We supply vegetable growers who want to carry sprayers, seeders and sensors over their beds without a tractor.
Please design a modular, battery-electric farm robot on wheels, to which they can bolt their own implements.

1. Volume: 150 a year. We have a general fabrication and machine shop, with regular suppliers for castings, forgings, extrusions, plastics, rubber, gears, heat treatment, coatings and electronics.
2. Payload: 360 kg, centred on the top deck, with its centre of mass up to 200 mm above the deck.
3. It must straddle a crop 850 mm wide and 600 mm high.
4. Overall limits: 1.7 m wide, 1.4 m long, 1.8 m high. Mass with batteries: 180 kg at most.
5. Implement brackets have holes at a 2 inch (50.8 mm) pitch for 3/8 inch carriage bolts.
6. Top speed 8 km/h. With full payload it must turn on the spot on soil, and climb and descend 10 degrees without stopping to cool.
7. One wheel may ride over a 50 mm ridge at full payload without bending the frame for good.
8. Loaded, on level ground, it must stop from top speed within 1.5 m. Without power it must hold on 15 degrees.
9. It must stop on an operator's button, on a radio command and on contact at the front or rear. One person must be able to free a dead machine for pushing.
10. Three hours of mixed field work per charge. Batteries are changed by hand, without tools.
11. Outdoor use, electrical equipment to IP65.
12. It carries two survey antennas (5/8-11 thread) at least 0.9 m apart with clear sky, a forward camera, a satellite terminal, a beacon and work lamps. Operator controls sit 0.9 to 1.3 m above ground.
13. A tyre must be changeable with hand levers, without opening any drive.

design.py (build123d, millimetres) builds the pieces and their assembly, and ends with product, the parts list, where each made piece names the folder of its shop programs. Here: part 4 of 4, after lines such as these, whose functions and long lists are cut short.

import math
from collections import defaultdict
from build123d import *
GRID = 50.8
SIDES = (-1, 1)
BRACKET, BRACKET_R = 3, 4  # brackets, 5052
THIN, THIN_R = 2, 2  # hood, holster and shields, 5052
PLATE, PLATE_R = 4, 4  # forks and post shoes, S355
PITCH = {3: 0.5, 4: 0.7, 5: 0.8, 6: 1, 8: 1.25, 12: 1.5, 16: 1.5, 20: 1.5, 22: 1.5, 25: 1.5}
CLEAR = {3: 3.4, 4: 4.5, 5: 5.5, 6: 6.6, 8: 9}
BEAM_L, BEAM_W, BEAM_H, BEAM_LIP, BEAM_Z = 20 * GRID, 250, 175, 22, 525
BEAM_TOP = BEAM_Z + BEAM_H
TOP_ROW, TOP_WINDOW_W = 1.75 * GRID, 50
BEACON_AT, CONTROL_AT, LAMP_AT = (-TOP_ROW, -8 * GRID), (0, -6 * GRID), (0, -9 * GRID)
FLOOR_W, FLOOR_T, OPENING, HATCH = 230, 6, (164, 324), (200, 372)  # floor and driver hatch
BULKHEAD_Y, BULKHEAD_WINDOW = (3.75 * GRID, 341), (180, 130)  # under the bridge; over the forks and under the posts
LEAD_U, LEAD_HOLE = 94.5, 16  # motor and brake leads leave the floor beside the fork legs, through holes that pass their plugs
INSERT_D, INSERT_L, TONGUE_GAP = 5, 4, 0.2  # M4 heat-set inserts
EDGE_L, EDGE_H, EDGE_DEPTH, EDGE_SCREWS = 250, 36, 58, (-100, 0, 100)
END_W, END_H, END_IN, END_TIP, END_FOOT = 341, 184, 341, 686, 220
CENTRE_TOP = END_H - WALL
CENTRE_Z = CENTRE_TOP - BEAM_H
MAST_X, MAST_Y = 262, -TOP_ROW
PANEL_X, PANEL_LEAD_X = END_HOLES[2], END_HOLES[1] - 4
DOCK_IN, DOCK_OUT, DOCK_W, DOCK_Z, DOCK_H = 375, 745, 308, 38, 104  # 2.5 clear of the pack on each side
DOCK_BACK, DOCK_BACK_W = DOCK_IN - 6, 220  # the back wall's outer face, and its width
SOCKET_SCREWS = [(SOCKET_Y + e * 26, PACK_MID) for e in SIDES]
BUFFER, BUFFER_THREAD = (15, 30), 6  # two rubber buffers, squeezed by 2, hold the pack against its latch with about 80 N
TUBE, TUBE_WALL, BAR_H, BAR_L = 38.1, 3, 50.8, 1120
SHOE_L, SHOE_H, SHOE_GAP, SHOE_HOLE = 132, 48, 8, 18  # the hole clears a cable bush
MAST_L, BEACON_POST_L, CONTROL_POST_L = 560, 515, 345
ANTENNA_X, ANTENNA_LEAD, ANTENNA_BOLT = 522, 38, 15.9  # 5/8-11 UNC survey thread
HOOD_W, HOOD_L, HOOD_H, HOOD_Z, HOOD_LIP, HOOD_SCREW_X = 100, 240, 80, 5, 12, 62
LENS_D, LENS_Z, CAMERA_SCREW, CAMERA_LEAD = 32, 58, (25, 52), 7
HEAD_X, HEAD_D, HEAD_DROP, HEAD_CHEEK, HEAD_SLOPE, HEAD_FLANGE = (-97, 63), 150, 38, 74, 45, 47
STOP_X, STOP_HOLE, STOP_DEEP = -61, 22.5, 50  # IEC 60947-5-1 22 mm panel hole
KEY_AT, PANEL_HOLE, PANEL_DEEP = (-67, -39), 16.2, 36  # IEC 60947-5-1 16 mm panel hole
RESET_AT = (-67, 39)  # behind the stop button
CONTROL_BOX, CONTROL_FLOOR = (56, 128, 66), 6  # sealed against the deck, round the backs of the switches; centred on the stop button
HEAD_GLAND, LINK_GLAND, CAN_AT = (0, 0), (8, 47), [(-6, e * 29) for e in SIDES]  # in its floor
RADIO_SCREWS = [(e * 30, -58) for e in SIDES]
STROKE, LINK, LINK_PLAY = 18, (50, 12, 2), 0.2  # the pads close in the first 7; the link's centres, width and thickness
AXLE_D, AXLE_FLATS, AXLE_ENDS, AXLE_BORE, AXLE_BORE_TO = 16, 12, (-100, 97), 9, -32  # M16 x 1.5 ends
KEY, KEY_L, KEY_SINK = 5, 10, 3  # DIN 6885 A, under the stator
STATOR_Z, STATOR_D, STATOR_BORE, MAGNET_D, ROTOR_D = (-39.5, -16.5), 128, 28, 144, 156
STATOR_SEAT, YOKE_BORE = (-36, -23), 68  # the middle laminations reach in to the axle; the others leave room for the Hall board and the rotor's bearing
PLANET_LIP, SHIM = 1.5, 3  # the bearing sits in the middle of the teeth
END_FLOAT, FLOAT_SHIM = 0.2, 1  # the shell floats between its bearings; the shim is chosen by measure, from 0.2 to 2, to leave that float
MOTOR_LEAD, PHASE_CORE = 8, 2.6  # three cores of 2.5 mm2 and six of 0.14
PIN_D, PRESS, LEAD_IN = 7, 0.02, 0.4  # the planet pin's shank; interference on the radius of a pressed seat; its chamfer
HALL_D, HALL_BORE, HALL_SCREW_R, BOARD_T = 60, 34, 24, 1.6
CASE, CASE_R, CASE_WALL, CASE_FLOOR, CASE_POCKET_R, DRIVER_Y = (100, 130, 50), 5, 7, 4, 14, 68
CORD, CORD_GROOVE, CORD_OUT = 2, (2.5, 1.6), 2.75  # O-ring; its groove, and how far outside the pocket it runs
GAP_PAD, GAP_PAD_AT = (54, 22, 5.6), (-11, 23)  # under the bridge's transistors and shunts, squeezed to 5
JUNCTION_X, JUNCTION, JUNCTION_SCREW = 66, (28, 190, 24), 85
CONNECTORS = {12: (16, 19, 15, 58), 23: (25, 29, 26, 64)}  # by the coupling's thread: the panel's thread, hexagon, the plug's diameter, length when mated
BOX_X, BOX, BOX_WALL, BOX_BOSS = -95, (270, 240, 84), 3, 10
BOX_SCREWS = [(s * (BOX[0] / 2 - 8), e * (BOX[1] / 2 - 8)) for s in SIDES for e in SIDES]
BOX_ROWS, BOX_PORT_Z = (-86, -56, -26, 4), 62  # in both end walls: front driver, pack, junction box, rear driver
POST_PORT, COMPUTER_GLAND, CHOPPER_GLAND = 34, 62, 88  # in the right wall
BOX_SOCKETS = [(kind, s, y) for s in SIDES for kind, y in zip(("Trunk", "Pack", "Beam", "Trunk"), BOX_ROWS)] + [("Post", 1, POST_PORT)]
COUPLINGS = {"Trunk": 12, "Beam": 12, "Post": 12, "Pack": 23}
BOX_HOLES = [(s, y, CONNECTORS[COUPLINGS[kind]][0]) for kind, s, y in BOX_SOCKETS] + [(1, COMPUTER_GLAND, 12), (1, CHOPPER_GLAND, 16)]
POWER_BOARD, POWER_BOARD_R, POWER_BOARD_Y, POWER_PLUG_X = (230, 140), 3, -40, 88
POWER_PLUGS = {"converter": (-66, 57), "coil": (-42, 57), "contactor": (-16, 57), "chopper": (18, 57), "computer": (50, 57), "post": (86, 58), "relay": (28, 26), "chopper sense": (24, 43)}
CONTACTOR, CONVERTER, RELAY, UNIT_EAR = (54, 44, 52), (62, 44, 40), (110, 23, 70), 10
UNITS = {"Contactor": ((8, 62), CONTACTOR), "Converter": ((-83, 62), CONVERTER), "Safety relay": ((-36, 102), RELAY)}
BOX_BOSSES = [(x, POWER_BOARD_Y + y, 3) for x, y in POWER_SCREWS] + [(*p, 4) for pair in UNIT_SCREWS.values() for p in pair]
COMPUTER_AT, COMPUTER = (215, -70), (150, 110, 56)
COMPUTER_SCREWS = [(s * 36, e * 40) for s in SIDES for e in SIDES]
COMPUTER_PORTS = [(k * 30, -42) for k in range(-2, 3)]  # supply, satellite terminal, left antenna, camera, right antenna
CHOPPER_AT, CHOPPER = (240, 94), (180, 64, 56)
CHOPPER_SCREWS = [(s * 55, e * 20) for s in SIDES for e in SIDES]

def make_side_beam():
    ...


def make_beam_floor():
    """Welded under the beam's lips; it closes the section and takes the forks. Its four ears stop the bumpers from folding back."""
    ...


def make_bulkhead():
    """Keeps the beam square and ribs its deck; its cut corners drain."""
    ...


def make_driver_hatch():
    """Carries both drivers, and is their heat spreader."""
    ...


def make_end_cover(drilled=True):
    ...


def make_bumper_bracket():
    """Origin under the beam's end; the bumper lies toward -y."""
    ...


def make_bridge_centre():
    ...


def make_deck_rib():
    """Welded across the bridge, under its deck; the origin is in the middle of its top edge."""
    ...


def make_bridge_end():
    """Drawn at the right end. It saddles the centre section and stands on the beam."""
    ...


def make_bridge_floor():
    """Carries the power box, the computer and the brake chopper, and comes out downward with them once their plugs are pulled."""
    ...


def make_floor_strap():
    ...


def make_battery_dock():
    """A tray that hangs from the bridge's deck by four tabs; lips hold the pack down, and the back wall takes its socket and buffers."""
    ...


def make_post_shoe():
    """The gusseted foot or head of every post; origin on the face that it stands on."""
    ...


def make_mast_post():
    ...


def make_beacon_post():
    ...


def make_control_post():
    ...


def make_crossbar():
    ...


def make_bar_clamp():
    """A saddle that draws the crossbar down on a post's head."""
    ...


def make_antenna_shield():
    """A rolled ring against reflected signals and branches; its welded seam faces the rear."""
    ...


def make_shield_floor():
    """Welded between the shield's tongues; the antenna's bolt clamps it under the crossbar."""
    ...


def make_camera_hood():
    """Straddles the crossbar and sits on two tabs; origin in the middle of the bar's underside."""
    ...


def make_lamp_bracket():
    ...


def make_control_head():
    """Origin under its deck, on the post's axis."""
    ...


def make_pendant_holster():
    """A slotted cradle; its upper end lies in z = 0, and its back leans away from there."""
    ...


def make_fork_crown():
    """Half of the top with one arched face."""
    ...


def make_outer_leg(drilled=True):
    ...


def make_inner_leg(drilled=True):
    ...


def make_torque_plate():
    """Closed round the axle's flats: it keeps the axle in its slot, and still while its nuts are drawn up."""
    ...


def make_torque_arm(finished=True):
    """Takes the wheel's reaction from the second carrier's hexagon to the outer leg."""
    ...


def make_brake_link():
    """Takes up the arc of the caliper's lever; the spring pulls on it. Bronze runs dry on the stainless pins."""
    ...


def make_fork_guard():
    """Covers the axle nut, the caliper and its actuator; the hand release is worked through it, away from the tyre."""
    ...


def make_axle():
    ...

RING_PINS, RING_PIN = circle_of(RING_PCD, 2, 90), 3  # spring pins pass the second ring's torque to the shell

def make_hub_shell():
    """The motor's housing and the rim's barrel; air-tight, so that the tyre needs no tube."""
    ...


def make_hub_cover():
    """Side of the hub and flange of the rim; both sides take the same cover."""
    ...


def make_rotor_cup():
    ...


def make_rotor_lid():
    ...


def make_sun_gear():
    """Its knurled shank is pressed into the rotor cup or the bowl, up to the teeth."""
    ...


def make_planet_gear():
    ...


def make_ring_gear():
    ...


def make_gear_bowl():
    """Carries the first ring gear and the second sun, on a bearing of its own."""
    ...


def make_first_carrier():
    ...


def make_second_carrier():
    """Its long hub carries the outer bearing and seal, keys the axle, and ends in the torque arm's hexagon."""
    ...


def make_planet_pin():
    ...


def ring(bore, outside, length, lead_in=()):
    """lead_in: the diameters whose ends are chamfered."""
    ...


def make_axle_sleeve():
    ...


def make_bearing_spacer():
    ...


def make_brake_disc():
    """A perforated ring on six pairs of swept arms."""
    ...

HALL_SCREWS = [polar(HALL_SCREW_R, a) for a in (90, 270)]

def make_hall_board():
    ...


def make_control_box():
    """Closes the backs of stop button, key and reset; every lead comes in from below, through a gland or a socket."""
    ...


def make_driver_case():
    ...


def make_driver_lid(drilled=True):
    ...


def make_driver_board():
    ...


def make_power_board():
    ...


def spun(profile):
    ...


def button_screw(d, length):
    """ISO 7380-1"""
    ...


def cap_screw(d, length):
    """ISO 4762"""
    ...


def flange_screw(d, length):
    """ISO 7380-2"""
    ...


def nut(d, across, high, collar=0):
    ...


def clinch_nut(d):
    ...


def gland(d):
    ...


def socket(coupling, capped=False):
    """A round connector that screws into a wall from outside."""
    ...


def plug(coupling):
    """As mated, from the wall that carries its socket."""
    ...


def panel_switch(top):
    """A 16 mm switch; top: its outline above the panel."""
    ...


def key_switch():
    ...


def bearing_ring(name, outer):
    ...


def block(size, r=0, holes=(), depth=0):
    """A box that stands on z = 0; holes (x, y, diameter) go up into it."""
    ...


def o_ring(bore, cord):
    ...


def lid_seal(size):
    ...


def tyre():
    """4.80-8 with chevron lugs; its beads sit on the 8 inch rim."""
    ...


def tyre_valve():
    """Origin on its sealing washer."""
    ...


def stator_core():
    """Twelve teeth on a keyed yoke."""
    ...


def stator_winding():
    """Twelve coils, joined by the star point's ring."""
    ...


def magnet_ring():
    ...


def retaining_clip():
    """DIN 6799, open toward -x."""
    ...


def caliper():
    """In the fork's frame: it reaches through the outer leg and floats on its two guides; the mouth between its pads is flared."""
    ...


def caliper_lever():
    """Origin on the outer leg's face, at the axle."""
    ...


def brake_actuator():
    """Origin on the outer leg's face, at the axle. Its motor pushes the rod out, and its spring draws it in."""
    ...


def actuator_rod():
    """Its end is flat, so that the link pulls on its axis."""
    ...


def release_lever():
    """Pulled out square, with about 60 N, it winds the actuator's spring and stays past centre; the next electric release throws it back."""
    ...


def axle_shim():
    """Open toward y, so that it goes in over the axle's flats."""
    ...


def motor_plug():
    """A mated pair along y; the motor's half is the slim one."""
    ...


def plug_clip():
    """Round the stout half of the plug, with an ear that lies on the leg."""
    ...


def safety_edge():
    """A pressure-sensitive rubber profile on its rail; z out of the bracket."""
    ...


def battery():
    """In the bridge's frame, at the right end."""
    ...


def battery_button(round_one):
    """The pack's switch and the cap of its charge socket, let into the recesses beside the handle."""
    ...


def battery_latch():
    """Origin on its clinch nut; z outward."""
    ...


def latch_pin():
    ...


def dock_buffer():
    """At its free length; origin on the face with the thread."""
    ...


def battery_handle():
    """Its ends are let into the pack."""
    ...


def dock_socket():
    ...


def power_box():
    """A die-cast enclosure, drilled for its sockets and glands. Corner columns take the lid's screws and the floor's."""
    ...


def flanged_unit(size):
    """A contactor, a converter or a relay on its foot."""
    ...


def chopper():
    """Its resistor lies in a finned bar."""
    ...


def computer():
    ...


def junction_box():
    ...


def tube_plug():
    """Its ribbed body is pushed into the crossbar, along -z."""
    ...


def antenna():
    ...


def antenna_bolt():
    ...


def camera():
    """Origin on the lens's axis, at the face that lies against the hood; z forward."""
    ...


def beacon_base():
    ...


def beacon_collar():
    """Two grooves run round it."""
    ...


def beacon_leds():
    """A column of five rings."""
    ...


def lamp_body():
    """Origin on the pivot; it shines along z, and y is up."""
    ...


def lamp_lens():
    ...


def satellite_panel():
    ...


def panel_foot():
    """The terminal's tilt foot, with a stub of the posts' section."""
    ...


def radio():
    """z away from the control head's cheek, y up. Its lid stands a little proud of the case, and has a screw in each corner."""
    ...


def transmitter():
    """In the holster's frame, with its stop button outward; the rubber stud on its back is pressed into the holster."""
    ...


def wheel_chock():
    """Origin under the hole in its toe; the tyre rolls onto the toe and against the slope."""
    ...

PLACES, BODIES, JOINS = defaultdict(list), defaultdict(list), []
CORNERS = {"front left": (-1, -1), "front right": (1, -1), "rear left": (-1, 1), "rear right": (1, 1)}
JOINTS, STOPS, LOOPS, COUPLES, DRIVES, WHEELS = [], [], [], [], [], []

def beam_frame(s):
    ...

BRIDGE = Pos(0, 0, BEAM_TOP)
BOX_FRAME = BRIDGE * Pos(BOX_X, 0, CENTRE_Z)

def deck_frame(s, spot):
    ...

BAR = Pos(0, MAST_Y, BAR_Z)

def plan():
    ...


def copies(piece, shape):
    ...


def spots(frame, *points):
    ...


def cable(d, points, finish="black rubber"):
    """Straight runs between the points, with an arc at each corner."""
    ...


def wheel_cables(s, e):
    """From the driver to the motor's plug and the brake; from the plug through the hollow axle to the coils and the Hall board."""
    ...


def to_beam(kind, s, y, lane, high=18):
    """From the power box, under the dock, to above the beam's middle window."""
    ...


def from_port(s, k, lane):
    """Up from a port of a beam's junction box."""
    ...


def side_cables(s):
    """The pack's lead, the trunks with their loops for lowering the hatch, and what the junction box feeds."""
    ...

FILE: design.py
def post_cables():
    """The beacon's lead inside its post; the control head's cable and the radio's beside the control post, and their cores in the control box."""
    beacon = from_port(-1, 2, 124) + spots(beam_frame(-1), (0, -BULKHEAD_Y[0], 124), (*BEACON_AT, 124), (*BEACON_AT, BEAM_H + BEACON_POST_L + 2 * SHOE_GAP))
    deck, top, u = deck_frame(1, CONTROL_AT), CONTROL_POST_L + 2 * SHOE_GAP, -TOP_ROW / 2
    head = to_beam("Post", 1, POST_PORT, -16, 30) + spots(beam_frame(1), (u, -16, 104))
    floor, splice = top - CONTROL_BOX[2], top + BRACKET - STOP_DEEP - 6
    head += spots(deck, (u, 8, 104 - BEAM_H), (u, 8, 150), (STOP_X, 0, floor - 44), (STOP_X, 0, top + BRACKET - STOP_DEEP))
    x, z = HEAD_X[0] - 22, top + RADIO_SCREWS[0][1] - 53
    bow = [(-72 + 62 * math.cos(math.radians(a)), -8, 170 + 94 * math.sin(math.radians(a))) for a in range(250, 149, -20)]
    radio = from_port(1, 2, 124) + spots(beam_frame(1), (24, CONTROL_AT[1] - 14, 124)) + spots(deck, (u - 8, -8, -35), (u - 8, -8, 66), *bow, (x - 2, -2, z - 8), (x - 2, -2, z))
    in_box = lambda p, z: (STOP_X + p[0], p[1], z)
    link = spots(deck, (x + 3, 3, z), (x + 3, 3, z - 16), (-80, 24, 196), (-36, 24, 166), in_box(LINK_GLAND, floor - 36), in_box(LINK_GLAND, splice + 14), (STOP_X, 10, splice + 14))
    tails = [[(*p, top + BRACKET - PANEL_DEEP), (*p, splice)] for p in (KEY_AT, RESET_AT)] + [[in_box(p, floor + 8), in_box(p, splice + 9)] for p in CAN_AT]
    tails = [cable(2.5, spots(deck, *way, (STOP_X, 0, splice))) for way in tails]  # they run on in the head's cable
    return [cable(5, beacon), cable(10, head), cable(6, radio), cable(4, link)] + tails


def on_power_board(x, y, *way):
    """Up from a plug on the power board to the height of the way's first point, and along the way."""
    return spots(BOX_FRAME, (x, POWER_BOARD_Y + y, BOX_BOSS + BOARD_T), (x, POWER_BOARD_Y + y, way[0][2]), *way)


def tray_cables():
    """The computer's and the chopper's supply; the leads to the terminal, the antennas and the camera pass under the deck's ribs."""
    port = lambda k, lane: spots(BRIDGE * Pos(*COMPUTER_AT), (*COMPUTER_PORTS[k], CENTRE_Z + COMPUTER[2] + 14), (*COMPUTER_PORTS[k], lane))
    mast = lambda x, lane: spots(BRIDGE, (x, MAST_Y, lane)) + spots(BAR, (x, 0, BAR_H / 2))
    wall, z, end = BOX[0] / 2, BOX_PORT_Z, CHOPPER_AT[0] - CHOPPER[0] / 2 - BOX_X
    feed = on_power_board(*POWER_PLUGS["computer"], (wall - 34, COMPUTER_GLAND, z), (wall + 46, COMPUTER_GLAND, z), (wall + 84, COMPUTER_GLAND - 20, 96))
    dump = (wall - 44, CHOPPER_GLAND, z), (wall + 42, CHOPPER_GLAND, z), (end - 20, CHOPPER_GLAND, 18), (end, CHOPPER_GLAND, 18)
    out = [cable(6, feed + port(0, 101)[::-1])]
    out += [cable(d, on_power_board(*POWER_PLUGS[plug], *dump)) for d, plug in ((8, "chopper"), (3, "chopper sense"))]  # both in one jacket
    out.append(cable(5, port(1, 112) + spots(BRIDGE, (-MAST_X, MAST_Y + 22, 112), (-DOCK_IN + 30, MAST_Y + 10, 156), (-PANEL_LEAD_X, MAST_Y, 156), (-PANEL_LEAD_X, MAST_Y, END_H + SHOE_H + 4))))
    for k, s, lane in ((2, -1, 120), (4, 1, 104)):
        x = s * (ANTENNA_X - ANTENNA_LEAD)
        out.append(cable(5, port(k, lane) + mast(s * (MAST_X + 3), lane + 40 * (s > 0)) + spots(BAR, (x, 0, BAR_H / 2), (x, 0, BAR_H + 40))))
    y = CAMERA_LEAD
    out.append(cable(4, port(3, 104) + mast(MAST_X - 3, 144) + spots(BAR, (MAST_X / 2, y, BAR_H / 2), (0, y, BAR_H / 2), (0, y, LENS_Z + 12), (0, THIN + 52 - HOOD_L / 2, LENS_Z + 12))))
    return out


def box_cables():
    """Inside the power box: from the board to the sockets, and to the studs of contactor, converter and safety relay."""
    back, z = BOX[0] / 2 - 8, BOX_PORT_Z
    out = [cable(7 if kind == "Pack" else 5, on_power_board(s * POWER_PLUG_X, y - POWER_BOARD_Y, (s * back, y, z))) for kind, s, y in BOX_SOCKETS[:-1]]
    out.append(cable(5, on_power_board(*POWER_PLUGS["post"], (back - 14, POST_PORT, z), (back, POST_PORT, z))))
    for name, key, d, spread in (("Contactor", "contactor", 5, 3.6), ("Converter", "converter", 4, 5), ("Safety relay", "relay", 4, 8)):
        ((x, y), (_, deep, high)), (u, v) = UNITS[name], POWER_PLUGS[key]
        out += [cable(d, on_power_board(u + s * spread, v, (x + s * 10, y - deep / 2 - 4.5, BOX_BOSS + high - 8)), "red rubber") for s in SIDES]
    x, y = UNITS["Contactor"][0]
    return out + [cable(4, on_power_board(*POWER_PLUGS["coil"], (x - CONTACTOR[0] / 2, y - 10, BOX_BOSS + 24)), "red rubber")]


def harness():
    return [c for s in SIDES for c in side_cables(s) + wheel_cables(s, -1) + wheel_cables(s, 1)] + post_cables() + tray_cables() + box_cables()


# ======== What the pieces are

GREY, WHITE, DARK, BLACK = "#b9bab7 paint", "#ecebe7 paint", "#3b3b3d paint", "#1f1f20 plastic"
MOTOR = "frameless brushless motor stator 128 x 23, 48 V 250 W (500 W peak), 2.7 N m lasting, with thermistor"
PACK = "lithium battery pack 48 V 15 Ah, taking 15 A of charge, with protection board, fuse and thermistor, IP65"
CAMERA, TERMINAL = "camera 12 V 4 W, IP67", "satellite data terminal 12 V 30 W on its tilt foot"
BEACON, LAMP = "LED beacon 12 V 6 W, IP66", "LED work lamp 12 V 12 W, IP67"
STOP = "emergency stop button 22 mm, two normally closed contacts, IP65"
CALIPER_NAME = "floating mechanical disc brake caliper, 110 N m on a 160 mm disc at 250 N on its lever"
ACTUATOR_NAME = "spring-return linear actuator 48 V, 250 N x 18 mm: gear motor 20 W for 1 s, holding clutch 3 W, lets go in 0.1 s, with hand release, IP67"
LATCH = "spring indexing plunger M8, long pin 5 x 10, with nylon locking patch"
POLES = {"Trunk": "M12 L-coded, 5-pole, 63 V 16 A", "Beam": "M12 A-coded, 12-pole, 1.5 A a pin, two for each side of the supply", "Post": "M12 A-coded, 17-pole, 1.5 A", "Pack": "M23, 2-pole, 60 V 50 A"}
UNC = {"d": ANTENNA_BOLT, "pitch": 2.309}


def made(folder, material, finish, **more):
    return {"folder": folder, "material": material, "finish": finish, **more}


def unit(name, material, finish, grams, threads=()):
    return {"bought": name, "material": material, "finish": finish, "grams": grams, **({"threads": threads} if threads else {})}


def male(d, length):
    return {"male": True, "d": d, "pitch": PITCH[d], "from": [0, 0, 0], "to": [0, 0, -length]}


def female(d, start, end):
    return {"male": False, "d": d, "pitch": PITCH[d], "from": list(start), "to": list(end)}


def box_threads():
    return ([female(d, (x, y, BOX_BOSS), (x, y, BOX_BOSS - 8)) for x, y, d in BOX_BOSSES] + [female(5, (*p, z), (*p, z + 12)) for p in BOX_SCREWS for z in (0, BOX[2] - 12)]
            + [female(d, (s * BOX[0] / 2, y, BOX_PORT_Z), (s * (BOX[0] / 2 - BOX_WALL), y, BOX_PORT_Z)) for s, y, d in BOX_HOLES])


def connector_pair(kind, grams):
    """A panel socket with flying leads, and the plug that is moulded on its cable."""
    d = COUPLINGS[kind]
    coupling = {"d": d, "pitch": 1, "from": [0, 0, 16], "to": [0, 0, 6]}
    return {f"{kind} socket": unit(f"panel socket {POLES[kind]}, IP67", "brass C360", "nickel", grams, [male(CONNECTORS[d][0], 8), {"male": True, **coupling}]),
            f"{kind} plug": unit(f"moulded plug {POLES[kind]}, IP67", "PA6", BLACK, grams, [{"male": False, **coupling}])}


if __name__ == "__main__":
    order = plan()
    assembly = Compound(children=[
        *copies("Side beam", make_side_beam()),  # Side beam
        *copies("Beam floor", make_beam_floor()),  # Beam floor
        *copies("Bulkhead", make_bulkhead()),  # Bulkhead
        *copies("Driver hatch", make_driver_hatch()),  # Driver hatch
        *copies("End cover", make_end_cover()),  # End cover
        *copies("Bumper bracket", make_bumper_bracket()),  # Bumper bracket
        *copies("Bridge centre", make_bridge_centre()),  # Bridge centre
        *copies("Deck rib", make_deck_rib()),  # Deck rib
        *copies("Bridge end", make_bridge_end()),  # Bridge end
        *copies("Bridge floor", make_bridge_floor()),  # Bridge floor
        *copies("Floor strap", make_floor_strap()),  # Floor strap
        *copies("Battery dock", make_battery_dock()),  # Battery dock
        *copies("Post shoe", make_post_shoe()),  # Post shoe
        *copies("Mast post", make_mast_post()),  # Mast post
        *copies("Beacon post", make_beacon_post()),  # Beacon post
        *copies("Control post", make_control_post()),  # Control post
        *copies("Crossbar", make_crossbar()),  # Crossbar
        *copies("Bar clamp", make_bar_clamp()),  # Bar clamp
        *copies("Antenna shield", make_antenna_shield()),  # Antenna shield
        *copies("Shield floor", make_shield_floor()),  # Shield floor
        *copies("Camera hood", make_camera_hood()),  # Camera hood
        *copies("Lamp bracket", make_lamp_bracket()),  # Lamp bracket
        *copies("Control head", make_control_head()),  # Control head
        *copies("Control box", make_control_box()),  # Control box
        *copies("Pendant holster", make_pendant_holster()),  # Pendant holster
        *copies("Fork crown", make_fork_crown()),  # Fork crown
        *copies("Outer leg", make_outer_leg()),  # Outer leg

        *copies("Inner leg", make_inner_leg()),  # Inner leg
        *copies("Torque plate", make_torque_plate()),  # Torque plate
        *copies("Torque arm", make_torque_arm()),  # Torque arm
        *copies("Brake link", make_brake_link()),  # Brake link
        *copies("Fork guard", make_fork_guard()),  # Fork guard
        *copies("Axle", make_axle()),  # Axle
        *copies("Hub shell", make_hub_shell()),  # Hub shell
        *copies("Hub cover", make_hub_cover()),  # Hub cover
        *copies("Rotor cup", make_rotor_cup()),  # Rotor cup
        *copies("Rotor lid", make_rotor_lid()),  # Rotor lid
        *copies("Sun gear", make_sun_gear()),  # Sun gear
        *copies("Planet gear", make_planet_gear()),  # Planet gear
        *copies("Ring gear", make_ring_gear()),  # Ring gear
        *copies("Gear bowl", make_gear_bowl()),  # Gear bowl
        *copies("First carrier", make_first_carrier()),  # First carrier
        *copies("Second carrier", make_second_carrier()),  # Second carrier
        *copies("Planet pin", make_planet_pin()),  # Planet pin
        *copies("Axle sleeve", make_axle_sleeve()),  # Axle sleeve
        *copies("Bearing spacer", make_bearing_spacer()),  # Bearing spacer
        *copies("Brake disc", make_brake_disc()),  # Brake disc
        *copies("Hall board", make_hall_board()),  # Hall board
        *copies("Driver case", make_driver_case()),  # Driver case
        *copies("Driver lid", make_driver_lid()),  # Driver lid
        *copies("Driver board", make_driver_board()),  # Driver board
        *copies("Power board", make_power_board()),  # Power board
        *copies("Screw M3x6", button_screw(3, 6)),  # Screw M3x6
        *copies("Screw M4x8", button_screw(4, 8)),  # Screw M4x8
        *copies("Screw M4x12", button_screw(4, 12)),  # Screw M4x12
        *copies("Screw M5x8", button_screw(5, 8)),  # Screw M5x8
        *copies("Screw M5x10", button_screw(5, 10)),  # Screw M5x10
        *copies("Screw M5x14", button_screw(5, 14)),  # Screw M5x14
        *copies("Screw M6x20", button_screw(6, 20)),  # Screw M6x20
        *copies("Screw M6x55", button_screw(6, 55)),  # Screw M6x55
        *copies("Screw M3x8 with thread lock", button_screw(3, 8)),  # Screw M3x8 with thread lock
        *copies("Screw M3x12 with thread lock", button_screw(3, 12)),  # Screw M3x12 with thread lock
        *copies("Screw M3x20 with thread lock", button_screw(3, 20)),  # Screw M3x20 with thread lock
        *copies("Screw M4x8 with thread lock", button_screw(4, 8)),  # Screw M4x8 with thread lock
        *copies("Screw M6x16 with thread lock", button_screw(6, 16)),  # Screw M6x16 with thread lock
        *copies("Screw M5x55", cap_screw(5, 55)),  # Screw M5x55
        *copies("Torque screw with thread lock", cap_screw(8, 16)),  # Torque screw with thread lock
        *copies("Arm screw with thread lock", cap_screw(8, 12)),  # Arm screw with thread lock
        *copies("Disc screw with thread lock", button_screw(5, 10)),  # Disc screw with thread lock
        *copies("Cover insert", spun([(2, -INSERT_L), (INSERT_D / 2, -INSERT_L), (INSERT_D / 2, 0), (2, 0)])),  # Cover insert
        *copies("Lock nut M6", nut(6, 10, 5.2, 1.8)),  # Lock nut M6
        *copies("Lock nut M8", nut(8, 13, 6.8, 2.4)),  # Lock nut M8
        *copies("Axle nut with thread lock", nut(16, 24, 8)),  # Axle nut with thread lock
        *copies("Axle washer", ring(17, 30, 3)),  # Axle washer
        *copies("Retaining clip", retaining_clip()),  # Retaining clip
        *copies("Clinch nut M5", clinch_nut(5)),  # Clinch nut M5
        *copies("Clinch nut M6", clinch_nut(6)),  # Clinch nut M6
        *copies("Gland M12", gland(12)),  # Gland M12
        *copies("Gland M16", gland(16)),  # Gland M16
        *copies("Gland M20", gland(20)),  # Gland M20
        *copies("Axle O-ring", o_ring(14.3, 1.5)),  # Axle O-ring
        *copies("Cover O-ring", o_ring(170.6, CORD)),  # Cover O-ring
        *copies("Bearing 608 inner ring", bearing_ring("608", False)),  # Bearing 608 inner ring
        *copies("Bearing 608 outer ring", bearing_ring("608", True)),  # Bearing 608 outer ring
        *copies("Bearing 6005 inner ring", bearing_ring("6005", False)),  # Bearing 6005 inner ring
        *copies("Bearing 6005 outer ring", bearing_ring("6005", True)),  # Bearing 6005 outer ring
        *copies("Bearing 6805 inner ring", bearing_ring("6805", False)),  # Bearing 6805 inner ring
        *copies("Bearing 6805 outer ring", bearing_ring("6805", True)),  # Bearing 6805 outer ring
        *copies("Bearing 6903 inner ring", bearing_ring("6903", False)),  # Bearing 6903 inner ring
        *copies("Bearing 6903 outer ring", bearing_ring("6903", True)),  # Bearing 6903 outer ring
        *copies("Frame screw M8x16", flange_screw(8, 16)),  # Frame screw M8x16
        *copies("Frame screw M8x20", flange_screw(8, 20)),  # Frame screw M8x20
        *copies("Guard screw M4x12", flange_screw(4, 12)),  # Guard screw M4x12
        *copies("Guard screw M4x40", flange_screw(4, 40)),  # Guard screw M4x40
        *copies("Spring pin", ring(1.8, RING_PIN + 2 * PRESS, 16, [3.04])),  # Spring pin
        *copies("Lead potting", ring(MOTOR_LEAD, AXLE_BORE - 2 * PRESS, 15)),  # Lead potting
        *copies("Clinch nut M8", clinch_nut(8)),  # Clinch nut M8
        *copies("Key", block((KEY, KEY_L, KEY), KEY / 2 - 0.01)),  # Key
        *copies("Planet shim", ring(8.1, 12, SHIM)),  # Planet shim
        *copies("Float shim", ring(25.1, 31, FLOAT_SHIM)),  # Float shim
        *copies("Axle shim", axle_shim()),  # Axle shim
        *copies("Shaft seal", spun([(12.5, 0), (19.5, 0), (20.1, 0.8), (20.1, 5), (14, 5), (12.5, 2)])),  # Shaft seal
        *copies("Stator core", stator_core()),  # Stator core
        *copies("Stator winding", stator_winding()),  # Stator winding
        *copies("Rotor magnet ring", magnet_ring()),  # Rotor magnet ring
        *copies("Encoder magnet", ring(44.05, 54, 2, [44.05])),  # Encoder magnet
        *copies("Tyre", tyre()),  # Tyre
        *copies("Tyre valve", tyre_valve()),  # Tyre valve
        *copies("Valve seal", ring(6.1, 10, 1)),  # Valve seal
        *copies("Brake caliper", caliper()),  # Brake caliper
        *copies("Caliper lever", caliper_lever()),  # Caliper lever
        *copies("Brake actuator", brake_actuator()),  # Brake actuator
        *copies("Actuator rod", actuator_rod()),  # Actuator rod
        *copies("Brake release lever", release_lever()),  # Brake release lever
        *copies("Motor plug", motor_plug()),  # Motor plug
        *copies("Plug clip", plug_clip()),  # Plug clip
        *copies("Grommet", spun([(4, -2), (7.6, -2), (8.4, 0), (LEAD_HOLE / 2, 0), (LEAD_HOLE / 2, FLOOR_T), (9.5, FLOOR_T), (9.5, FLOOR_T + 2), (4, FLOOR_T + 2)])),  # Grommet
        *copies("Cable bush", spun([(6, -8), (7.5, -8), (LEAD_HOLE / 2 + 0.1, -7), (LEAD_HOLE / 2 + 0.1, 0), (8.8, 0), (8.8, PLATE), (6, PLATE)])),  # Cable bush
        *copies("Tube plug", tube_plug()),  # Tube plug
        *copies("Driver seal", lid_seal(CASE)),  # Driver seal
        *copies("Control box seal", lid_seal(CONTROL_BOX)),  # Control box seal
        *copies("Gap pad", block(GAP_PAD)),  # Gap pad
        *copies("Junction box", junction_box()),  # Junction box
        *copies("Safety edge", safety_edge()),  # Safety edge
        *copies("Battery pack", battery()),  # Battery pack
        *copies("Battery handle", battery_handle()),  # Battery handle
        *copies("Battery switch", battery_button(True)),  # Battery switch
        *copies("Battery charge cap", battery_button(False)),  # Battery charge cap
        *copies("Battery latch", battery_latch()),  # Battery latch
        *copies("Battery latch pin", latch_pin()),  # Battery latch pin
        *copies("Dock socket", dock_socket()),  # Dock socket
        *copies("Dock buffer", dock_buffer()),  # Dock buffer
        *copies("Power box", power_box()),  # Power box
        *copies("Power box lid", block((*BOX[:2], 4), 8, [(*p, CLEAR[5]) for p in BOX_SCREWS])),  # Power box lid
        *copies("Contactor", flanged_unit(CONTACTOR)),  # Contactor
        *copies("Converter", flanged_unit(CONVERTER)),  # Converter
        *copies("Safety relay", flanged_unit(RELAY)),  # Safety relay
        *copies("Brake chopper", chopper()),  # Brake chopper
        *copies("Trunk socket", socket(COUPLINGS["Trunk"])),  # Trunk socket
        *copies("Trunk plug", plug(COUPLINGS["Trunk"])),  # Trunk plug
        *copies("Beam socket", socket(COUPLINGS["Beam"])),  # Beam socket
        *copies("Beam plug", plug(COUPLINGS["Beam"])),  # Beam plug
        *copies("Post socket", socket(COUPLINGS["Post"])),  # Post socket
        *copies("Post plug", plug(COUPLINGS["Post"])),  # Post plug
        *copies("Pack socket", socket(COUPLINGS["Pack"])),  # Pack socket
        *copies("Pack plug", plug(COUPLINGS["Pack"])),  # Pack plug
        *copies("Computer", computer()),  # Computer
        *copies("GNSS antenna", antenna()),  # GNSS antenna
        *copies("Antenna bolt", antenna_bolt()),  # Antenna bolt
        *copies("Camera", camera()),  # Camera
        *copies("Camera lens", spun([(0, 2), (8, 2), (6, 4, 6), (0, 4.6)])),  # Camera lens
        *copies("Satellite panel", satellite_panel()),  # Satellite panel
        *copies("Satellite panel foot", panel_foot()),  # Satellite panel foot
        *copies("Beacon base", beacon_base()),  # Beacon base
        *copies("Beacon collar", beacon_collar()),  # Beacon collar
        *copies("Beacon lens", spun([(44, 92), (47, 92), (44, 166, 10), (0, 166), (0, 163), (41, 163, 7)])),  # Beacon lens
        *copies("Beacon LEDs", beacon_leds()),  # Beacon LEDs
        *copies("Work lamp", lamp_body()),  # Work lamp
        *copies("Work lamp lens", lamp_lens()),  # Work lamp lens
        *copies("Wheel chock", wheel_chock()),  # Wheel chock
        *copies("Chock screw", spun([(0, -25), (3.2, -25), (4, -24.2), (4, 0), (16, 0), (16, 14, 3), (0, 14)])),  # Chock screw
        *copies("Radio receiver", radio()),  # Radio receiver
        *copies("Radio transmitter", transmitter()),  # Radio transmitter
        *copies("Stop button", spun([(0, -STOP_DEEP), (10, -STOP_DEEP), (10, -16), (11, -16), (11, 0), (15, 0), (15, 36), (0, 36)])),  # Stop button
        *copies("Stop button cap", spun([(0, 36), (15.5, 36), (15.5, 55, 3), (0, 55)])),  # Stop button cap
        *copies("Stop button nut", nut(22, 28, 6)),  # Stop button nut
        *copies("Key switch", key_switch()),  # Key switch
        *copies("Reset button", panel_switch([(10, 0), (10, 4, 1), (7, 4), (7, 6, 1), (0, 6)])),  # Reset button
        *copies("CAN socket", socket(12, capped=True)),  # CAN socket
        *copies("Panel nut", nut(16, 19, 4)),  # Panel nut
        *copies("Display ball", spun([(4, 0), (12, 0), (12, 12), (7, 16), (7, 20), (17, 24, 8), (13, 44, 12), (0, 44), (0, 12), (4, 12)])),  # Display ball
    ])

    product = {
        "name": "Amiga Flex outdoor farm robot, four-wheel skid steer",
        "yearly": 150,
        "pieces": {
            "Side beam": made("side_beam", "aluminium 5052-H32", GREY),
            "Beam floor": made("beam_floor", "aluminium 5052-H32", GREY),
            "Bulkhead": made("bulkhead", "aluminium 5052-H32", GREY),
            "Driver hatch": made("driver_hatch", "aluminium 5052-H32", GREY),
            "End cover": made("end_cover", "ASA", BLACK),
            "Bumper bracket": made("bumper_bracket", "aluminium 5052-H32", WHITE),
            "Bridge centre": made("bridge_centre", "aluminium 5052-H32", GREY),
            "Deck rib": made("deck_rib", "aluminium 5052-H32", GREY),
            "Bridge end": made("bridge_end", "aluminium 5052-H32", WHITE),
            "Bridge floor": made("bridge_floor", "aluminium 5052-H32", DARK),
            "Floor strap": made("floor_strap", "aluminium 5052-H32", GREY),
            "Battery dock": made("battery_dock", "aluminium 5052-H32", DARK),
            "Post shoe": made("post_shoe", "structural steel S355", GREY),
            "Mast post": made("mast_post", "aluminium 6061-T6", GREY),
            "Beacon post": made("beacon_post", "aluminium 6061-T6", GREY),
            "Control post": made("control_post", "aluminium 6061-T6", GREY),
            "Crossbar": made("crossbar", "aluminium 6061-T6", GREY),
            "Bar clamp": made("bar_clamp", "aluminium 5052-H32", GREY),
            "Antenna shield": made("antenna_shield", "aluminium 5052-H32", GREY),
            "Shield floor": made("shield_floor", "aluminium 5052-H32", GREY),
            "Camera hood": made("camera_hood", "aluminium 5052-H32", GREY),
            "Lamp bracket": made("lamp_bracket", "aluminium 5052-H32", WHITE),
            "Control head": made("control_head", "aluminium 5052-H32", WHITE),
            "Control box": made("control_box", "aluminium 6061-T6", "black paint"),
            "Pendant holster": made("pendant_holster", "aluminium 5052-H32", WHITE),
            "Fork crown": made("fork_crown", "structural steel S355", WHITE),
            "Outer leg": made("outer_leg", "structural steel S355", WHITE),
            "Inner leg": made("inner_leg", "structural steel S355", WHITE),
            "Torque plate": made("torque_plate", "structural steel S355", "zinc steel"),
            "Torque arm": made("torque_arm", "alloy steel 42CrMo4", "zinc steel"),
            "Brake link": made("brake_link", "phosphor bronze", "bronze"),
            "Fork guard": made("fork_guard", "ASA", BLACK),
            "Axle": made("axle", "alloy steel 42CrMo4", "zinc steel"),
            "Hub shell": made("hub_shell", "aluminium 6061-T6", "black anodised aluminium"),
            "Hub cover": made("hub_cover", "aluminium A356", "black paint"),
            "Rotor cup": made("rotor_cup", "aluminium 6061-T6", "aluminium"),
            "Rotor lid": made("rotor_lid", "aluminium 6061-T6", "aluminium"),
            "Sun gear": made("sun_gear", "case-hardening steel 16MnCr5", "steel"),
            "Planet gear": made("planet_gear", "case-hardening steel 16MnCr5", "steel"),
            "Ring gear": made("ring_gear", "alloy steel 42CrMo4", "steel"),
            "Gear bowl": made("gear_bowl", "aluminium 6061-T6", "aluminium"),
            "First carrier": made("first_carrier", "alloy steel 42CrMo4", "steel"),
            "Second carrier": made("second_carrier", "alloy steel 42CrMo4", "zinc steel"),
            "Planet pin": made("planet_pin", "alloy steel 42CrMo4", "steel"),
            "Axle sleeve": made("axle_sleeve", "steel C45", "steel"),
            "Bearing spacer": made("bearing_spacer", "steel C45", "steel"),
            "Brake disc": made("brake_disc", "stainless steel 420", "stainless steel"),
            "Hall board": made("hall_board", "FR4", "green plastic"),
            "Driver case": made("driver_case", "aluminium 6061-T6", "black anodised aluminium"),
            "Driver lid": made("driver_lid", "aluminium 5052-H32", "black anodised aluminium"),
            "Driver board": made("driver_board", "FR4", "green plastic"),
            "Power board": made("power_board", "FR4", "green plastic"),
            "Screw M3x6": {"bought": "ISO7380 M3x6", "finish": "stainless steel"},
            "Screw M4x8": {"bought": "ISO7380 M4x8", "finish": "stainless steel"},
            "Screw M4x12": {"bought": "ISO7380 M4x12", "finish": "stainless steel"},
            "Screw M5x8": {"bought": "ISO7380 M5x8", "finish": "stainless steel"},
            "Screw M5x10": {"bought": "ISO7380 M5x10", "finish": "stainless steel"},
            "Screw M5x14": {"bought": "ISO7380 M5x14", "finish": "stainless steel"},
            "Screw M6x20": {"bought": "ISO7380 M6x20", "finish": "stainless steel"},
            "Screw M6x55": {"bought": "ISO7380 M6x55", "finish": "stainless steel"},
            "Screw M3x8 with thread lock": {"bought": "ISO7380 M3x8", "finish": "stainless steel"},
            "Screw M3x12 with thread lock": {"bought": "ISO7380 M3x12", "finish": "stainless steel"},
            "Screw M3x20 with thread lock": {"bought": "ISO7380 M3x20", "finish": "stainless steel"},
            "Screw M4x8 with thread lock": {"bought": "ISO7380 M4x8", "finish": "stainless steel"},
            "Screw M6x16 with thread lock": {"bought": "ISO7380 M6x16", "finish": "stainless steel"},
            "Screw M5x55": {"bought": "ISO4762 M5x55", "finish": "stainless steel"},
            "Torque screw with thread lock": {"bought": "ISO4762 M8x16", "finish": "stainless steel"},
            "Arm screw with thread lock": {"bought": "ISO4762 M8x12", "finish": "stainless steel"},
            "Disc screw with thread lock": {"bought": "ISO7380 M5x10", "finish": "stainless steel"},
            "Cover insert": {"bought": "INSERT M4x4", "finish": "brass"},
            "Lock nut M6": {"bought": "ISO7040 M6", "finish": "stainless steel"},
            "Lock nut M8": {"bought": "ISO7040 M8", "finish": "stainless steel"},
            "Axle nut with thread lock": {"bought": "ISO4035 M16x1.5", "finish": "zinc steel"},
            "Axle washer": {"bought": "ISO7089 M16", "finish": "zinc steel"},
            "Retaining clip": {"bought": "DIN6799 4", "finish": "stainless steel"},
            "Clinch nut M5": {"bought": "CLINCH M5", "finish": "stainless steel"},
            "Clinch nut M6": {"bought": "CLINCH M6", "finish": "zinc steel"},
            "Gland M12": {"bought": "GLAND M12", "finish": "black plastic"},
            "Gland M16": {"bought": "GLAND M16", "finish": "black plastic"},
            "Axle O-ring": {"bought": "ORING 14x1.5", "finish": "black rubber"},
            "Cover O-ring": unit("O-ring 170 x 2", "rubber NBR", "black rubber", 2),
            "Bearing 608 inner ring": {"bought": "BEARING 608", "finish": "steel"},
            "Bearing 608 outer ring": {"bought": "BEARING 608", "finish": "steel"},
            "Bearing 6005 inner ring": {"bought": "BEARING 6005", "finish": "steel"},
            "Bearing 6005 outer ring": {"bought": "BEARING 6005", "finish": "steel"},
            "Bearing 6805 inner ring": {"bought": "BEARING 6805", "finish": "steel"},
            "Bearing 6805 outer ring": {"bought": "BEARING 6805", "finish": "steel"},
            "Bearing 6903 inner ring": {"bought": "BEARING 6903", "finish": "steel"},
            "Bearing 6903 outer ring": {"bought": "BEARING 6903", "finish": "steel"},
            "Frame screw M8x16": unit("flanged button screw M8x16, A2, with nylon locking patch", "stainless steel 304", "stainless steel", 11, [male(8, 16)]),
            "Frame screw M8x20": unit("flanged button screw M8x20, A2, with nylon locking patch", "stainless steel 304", "stainless steel", 12, [male(8, 20)]),
            "Guard screw M4x12": unit("flanged button screw M4x12, A2, with nylon locking patch", "stainless steel 304", "stainless steel", 2, [male(4, 12)]),
            "Guard screw M4x40": unit("flanged button screw M4x40, A2, with nylon locking patch", "stainless steel 304", "stainless steel", 4, [male(4, 40)]),
            "Spring pin": unit("slotted spring pin ISO 8752 3x16", "spring steel", "blackened steel", 0.6),
            "Lead potting": unit("silicone potting compound", "silicone", "black rubber", 1),
            "Clinch nut M8": unit("self-clinching nut M8, hardened and zinc plated", "steel C45", "zinc steel", 4, [female(8, (0, 0, 5.5), (0, 0, -0.9))]),
            "Key": unit("parallel key DIN 6885 A 5x5x10", "steel C45", "steel", 2),
            "Planet shim": unit("bearing spacer 8 x 12 x 3", "steel C45", "steel", 1),
            "Float shim": unit("shim ring 25 x 31 x 1, chosen to suit", "steel C45", "steel", 2),
            "Axle shim": unit("slotted shim 30 x 36 x 2, chosen to suit", "stainless steel 304", "stainless steel", 12),
            "Shaft seal": unit("radial lip seal 25 x 40 x 5", "rubber NBR", "black rubber", 6),
            "Stator core": unit(MOTOR, "electrical steel M270-35A", "steel", 1250, [female(3, *((*p, z - STATOR_Z[0]) for z in STATOR_SEAT)) for p in HALL_SCREWS]),
            "Stator winding": unit(MOTOR, "copper", "copper", 430),
            "Rotor magnet ring": unit("rotor ring of the frameless motor, 14 magnets N35SH, 144 x 129.2 x 25", "steel C45", "blackened steel", 580),
            "Encoder magnet": unit("bonded ring magnet 54 x 44 x 2, 14 poles, for the Hall encoder", "ferrite", "dark grey plastic", 8),
            "Tyre": unit("tubeless lug tyre 4.80-8", "rubber NR", "#2b2a28 rubber", 3600),
            "Tyre valve": unit("screw-in Schrader valve M6 with hexagon", "brass C360", "nickel", 7, [male(6, 8)]),
            "Valve seal": unit("bonded seal washer M6, steel with an NBR lip", "steel C45", "zinc steel", 0.4),
            "Brake caliper": unit(CALIPER_NAME, "aluminium A380", "black paint", 300),
            "Caliper lever": unit(CALIPER_NAME, "stainless steel 420", "stainless steel", 30),
            "Brake actuator": unit(ACTUATOR_NAME, "aluminium A380", "black paint", 475),
            "Actuator rod": unit(ACTUATOR_NAME, "stainless steel 304", "stainless steel", 45),
            "Brake release lever": unit(ACTUATOR_NAME, "PA6-GF30", BLACK, 10),
            "Motor plug": unit("keyed 9-pole motor connector pair, IP67, 25 A lasting and 45 A peak", "PA6", BLACK, 30),
            "Plug clip": unit("P-clip 14 x 12", "PA6", BLACK, 2),
            "Grommet": unit("slit grommet 8 x 16 x 6", "rubber EPDM", "black rubber", 2),
            "Cable bush": unit("sleeve grommet 12 x 16 x 8", "rubber EPDM", "black rubber", 1),
            "Tube plug": unit("ribbed tube plug 1.5 x 2 inch", "HDPE", BLACK, 10),
            "Driver seal": unit("O-ring 122 x 2", "rubber NBR", "black rubber", 2),
            "Control box seal": unit("O-ring 95 x 2", "rubber EPDM", "black rubber", 1),
            "Gland M20": unit("cable gland M20 x 1.5 for 6 to 12 mm, IP68", "PA6", BLACK, 10, [male(20, 8)]),
            "Gap pad": unit("soft thermal gap pad 54 x 22 x 5.6, 3 W/m K, insulating, adhesive on one side", "silicone", "grey rubber", 18),
            "Junction box": unit("M12 distribution box, 6 keyed ports with a two-channel series stop loop, tapped between its ends, 12 V 2 A, IP67", "PBT-GF30", BLACK, 190, [female(4, (0, e * JUNCTION_SCREW, 0), (0, e * JUNCTION_SCREW, 10)) for e in SIDES]),
            "Safety edge": unit("safety edge switch 250 mm, two channels, normally closed", "rubber EPDM", "#262626 rubber", 380, [female(5, (x, 0, 0), (x, 0, 10)) for x in EDGE_SCREWS]),
            "Battery pack": unit(PACK, "aluminium 6063-T6", "#2c2c2f paint", 5900),
            "Battery handle": unit(PACK, "PA6-GF30", "#e0483c plastic", 70),
            "Battery switch": unit(PACK, "PA6", "#e0483c plastic", 2),
            "Battery charge cap": unit(PACK, "PA6", "#e0483c plastic", 4),
            "Battery latch": unit(LATCH, "stainless steel 304", "stainless steel", 14, [male(8, 8)]),
            "Battery latch pin": unit(LATCH, "stainless steel 304", BLACK, 10),
            "Dock socket": unit("blind-mate battery socket 60 V 50 A, with guide nose and floating contacts, 8 mm of wipe, keyed and finger-safe", "PBT-GF30 V0", BLACK, 80,
                                [female(5, (DOCK_BACK + BRACKET, *p), (DOCK_BACK + BRACKET + 10, *p)) for p in SOCKET_SCREWS]),
            "Dock buffer": unit("rubber buffer 15 x 30 with M4 socket, 55 Shore A", "rubber EPDM", "black rubber", 9, [female(4, (0, 0, 0), (0, 0, BUFFER_THREAD))]),
            "Power box": unit("die-cast enclosure 270 x 240 x 88, IP66, vented", "aluminium A380", DARK, 1400, box_threads()),
            "Power box lid": unit("gasketed lid of the enclosure 270 x 240", "aluminium A380", DARK, 680),
            "Contactor": unit("contactor 48 V 100 A with mirror contact, coil 12 V 3 W", "PBT-GF30 V0", BLACK, 260),
            "Converter": unit("DC converter 48 V to 12 V 15 A, with remote on and off", "aluminium A380", "aluminium", 220),
            "Safety relay": unit("safety relay 12 V 2 W, two channels with cross-fault detection and monitored manual reset, two paths of 60 V 4 A", "PC V0", "#e6c320 plastic", 190),
            "Brake chopper": unit("brake chopper with resistor, on at 56 V, 130 W lasting and 1500 W for 10 s, with thermistor and thermal switch, IP65", "aluminium 6063-T6", "aluminium", 1200, [female(5, (*p, 0), (*p, 12)) for p in CHOPPER_SCREWS]),
            **connector_pair("Trunk", 22),
            **connector_pair("Beam", 20),
            **connector_pair("Post", 20),
            **connector_pair("Pack", 70),
            "Computer": unit("sealed computer 12 V 40 W with GNSS receiver, inertial unit and CAN", "aluminium 6063-T6", "black anodised aluminium", 1400, [female(5, (*p, 0), (*p, 12)) for p in COMPUTER_SCREWS]),
            "GNSS antenna": unit("GNSS survey antenna, 5/8-11 mount", "ASA", "white plastic", 420, [{**female(16, (0, 0, 0), (0, 0, 26)), **UNC}]),
            "Antenna bolt": unit("hexagon bolt 5/8-11 x 3", "stainless steel 304", "stainless steel", 150, [{**male(16, 76.2), **UNC}]),
            "Camera": unit(CAMERA, "aluminium 6061-T6", "#55565a paint", 210, [female(4, (s * CAMERA_SCREW[0], CAMERA_SCREW[1] - LENS_Z, 0), (s * CAMERA_SCREW[0], CAMERA_SCREW[1] - LENS_Z, -10)) for s in SIDES]),
            "Camera lens": unit(CAMERA, "glass", "clear", 2),
            "Satellite panel": unit(TERMINAL, "PC", "#e4e4e2 plastic", 1100),
            "Satellite panel foot": unit(TERMINAL, "PA6-GF30", "#8c8c8a plastic", 180),
            "Beacon base": unit(BEACON, "PA6-GF30", BLACK, 260, [female(8, (0, e * GRID, 0), (0, e * GRID, 14)) for e in SIDES]),
            "Beacon collar": unit(BEACON, "aluminium A380", "#8d918f paint", 170),
            "Beacon lens": unit(BEACON, "PC", "clear", 90),
            "Beacon LEDs": unit(BEACON, "PC", "#e9f3ea plastic", 50),
            "Work lamp": unit(LAMP, "aluminium A380", "black paint", 330),
            "Work lamp lens": unit(LAMP, "PC", "#f2f2f4 plastic", 20),
            "Wheel chock": unit("rubber wheel chock 135 x 80 x 80, with a hole for M8 in its toe", "rubber NR", "black rubber", 450),
            "Chock screw": unit("hand screw M8x25 with a 32 mm knob", "stainless steel 304", BLACK, 25, [male(8, 25)]),
            "Radio receiver": unit("radio stop receiver 12 V 2 W, two channels, IP65", "PC", "#a9aaa6 plastic", 240, [female(5, (x, 0, 0), (x, 0, 10)) for x, _ in RADIO_SCREWS]),
            "Radio transmitter": unit("hand transmitter of the radio stop, two channels, with stop button, battery and a rubber stud on its back, IP65", "PC", "#e6c320 plastic", 190),
            "Stop button": unit(STOP, "PA6", BLACK, 60, [male(22, 16)]),
            "Stop button cap": unit(STOP, "PA6", "#e8553c plastic", 12),
            "Stop button nut": unit("panel nut M22 x 1.5", "PA6", BLACK, 4, [female(22, (0, 0, 0), (0, 0, 6))]),
            "Key switch": unit("key switch 16 mm: off, on, and sprung back-off with a second contact, IP65", "zinc", BLACK, 35, [male(16, 12)]),
            "Reset button": unit("push button 16 mm, normally open, IP65", "PA6", "#2458a6 plastic", 12, [male(16, 12)]),
            "CAN socket": unit("panel socket M12 A-coded, 5-pole, with cap, IP67", "brass C360", BLACK, 22, [male(16, 8)]),
            "Panel nut": unit("panel nut M16 x 1.5", "brass C360", "nickel", 4, [female(16, (0, 0, 0), (0, 0, 4))]),
            "Display ball": unit("1 inch mounting ball with M8 socket", "aluminium 6061-T6", "aluminium", 45, [female(8, (0, 0, 0), (0, 0, 12))]),
        },
        "bodies": {"frame": ["Bridge centre-1"], **BODIES},
        "joins": JOINS,
        "joints": JOINTS,
        "stops": STOPS,
        "loops": LOOPS,
        "couples": COUPLES,
        # The drivers hold each motor to its 250 W: the rated torque up to 2.5 km/h, and 24 N m at 8 km/h. They watch the windings' thermistors.
        # The brakes hold the full payload on 15 degrees while their pads are dry and not worn. The slope limit is 10 degrees; loaded and at 4.5 km/h, the limit downhill, up to 700 W or 15 A go back into the packs.
        # While the packs are full or cold and refuse it, the chopper's 130 W and the loads on board are all there is, and the descent is held to 1.2 km/h.
        "drives": DRIVES,
        "rolls": {"along": [0, -1, 0], "wheels": WHEELS},
        "tools": [{"on": "Bridge centre-1", "at": [0, 45, BEAM_TOP + CENTRE_TOP], "payload_kg": 360}],
        "carries": [{"on": ["Bridge centre-1"], "newtons": 3530}],
        # Packs: 48 V, 21 A rated and 42 A peak, each through its 30 A fuse and an ideal diode, so that neither charges the other and an empty dock is dead.
        # While the motors brake, the power board's supervisor closes a 16 A relay across the diode of the pack that feeds the rail, and of the other once it is within 1 V.
        # Drive rail: precharge and contactor, then 15 A fuses and the trunks to four drivers, and a 30 A fuse to the chopper, which takes peaks and what the packs refuse.
        # The supervisor reads the chopper's thermistor and slows the robot as it warms; the chopper's thermal switch feeds the safety relay, so the brakes close if it opens.
        # A driver draws 10.5 A at peak, and gives its motor 22 A a phase at rated torque and 39 A at peak torque; the motor lead also brings Hall signals and thermistor.
        # Safe rail: 48 V 2 A through the safety relay and a core of its own in each trunk. It alone feeds a driver's gate drivers, controller and brake lead;
        # the motors cannot feed it, so when it is cut the bridges are off and the springs close the brakes at any speed.
        # A 100 V MOSFET on each driver switches its brake, and ramps it up, so that four starting motors stay within the rail's fuse.
        # 12 V 15 A from the converter, which the key switches on: computer, safety relay, control head and both junction boxes.
        # The junction boxes feed radio, lamps and beacon; the computer switches the last two, and feeds camera, antennas and satellite terminal.
        # Stop loop: two channels through the four safety edges, the stop button and the radio. The relay drops safe rail and contactor, tells the computer,
        # and stays off until the reset button is pressed and the contactor's mirror contact shows it open.
        # The supervisor reads the loop between the edges, and the key's back-off contact. With the key held, it bridges only the end that was struck, by a relay in each channel
        # that the key feeds, and holds the drivers over CAN to 1 km/h away from that end. Pendant and dashboard plug into the CAN sockets under the control box.
        "cables": harness(),
        "order": order,  # the harness is pulled in before lids and covers go on, and weldments are coated before anything is fitted
        "show": [{"move": {"roll": 1400}, "seconds": 2.5}, {"move": {f"{name} brake": STROKE for name in CORNERS}, "seconds": 0.3}, {"light": True, "seconds": 0.3},
                 {"move": {f"{name} brake": 0 for name in CORNERS}, "seconds": 1}, {"move": {"roll": 0}, "seconds": 2.5}],
        "spec": {"grams": 160000, "volts": 48, "watts": 400, "ip": 65, "run_hours": 3, "use": "outdoor, vehicle"},
    }
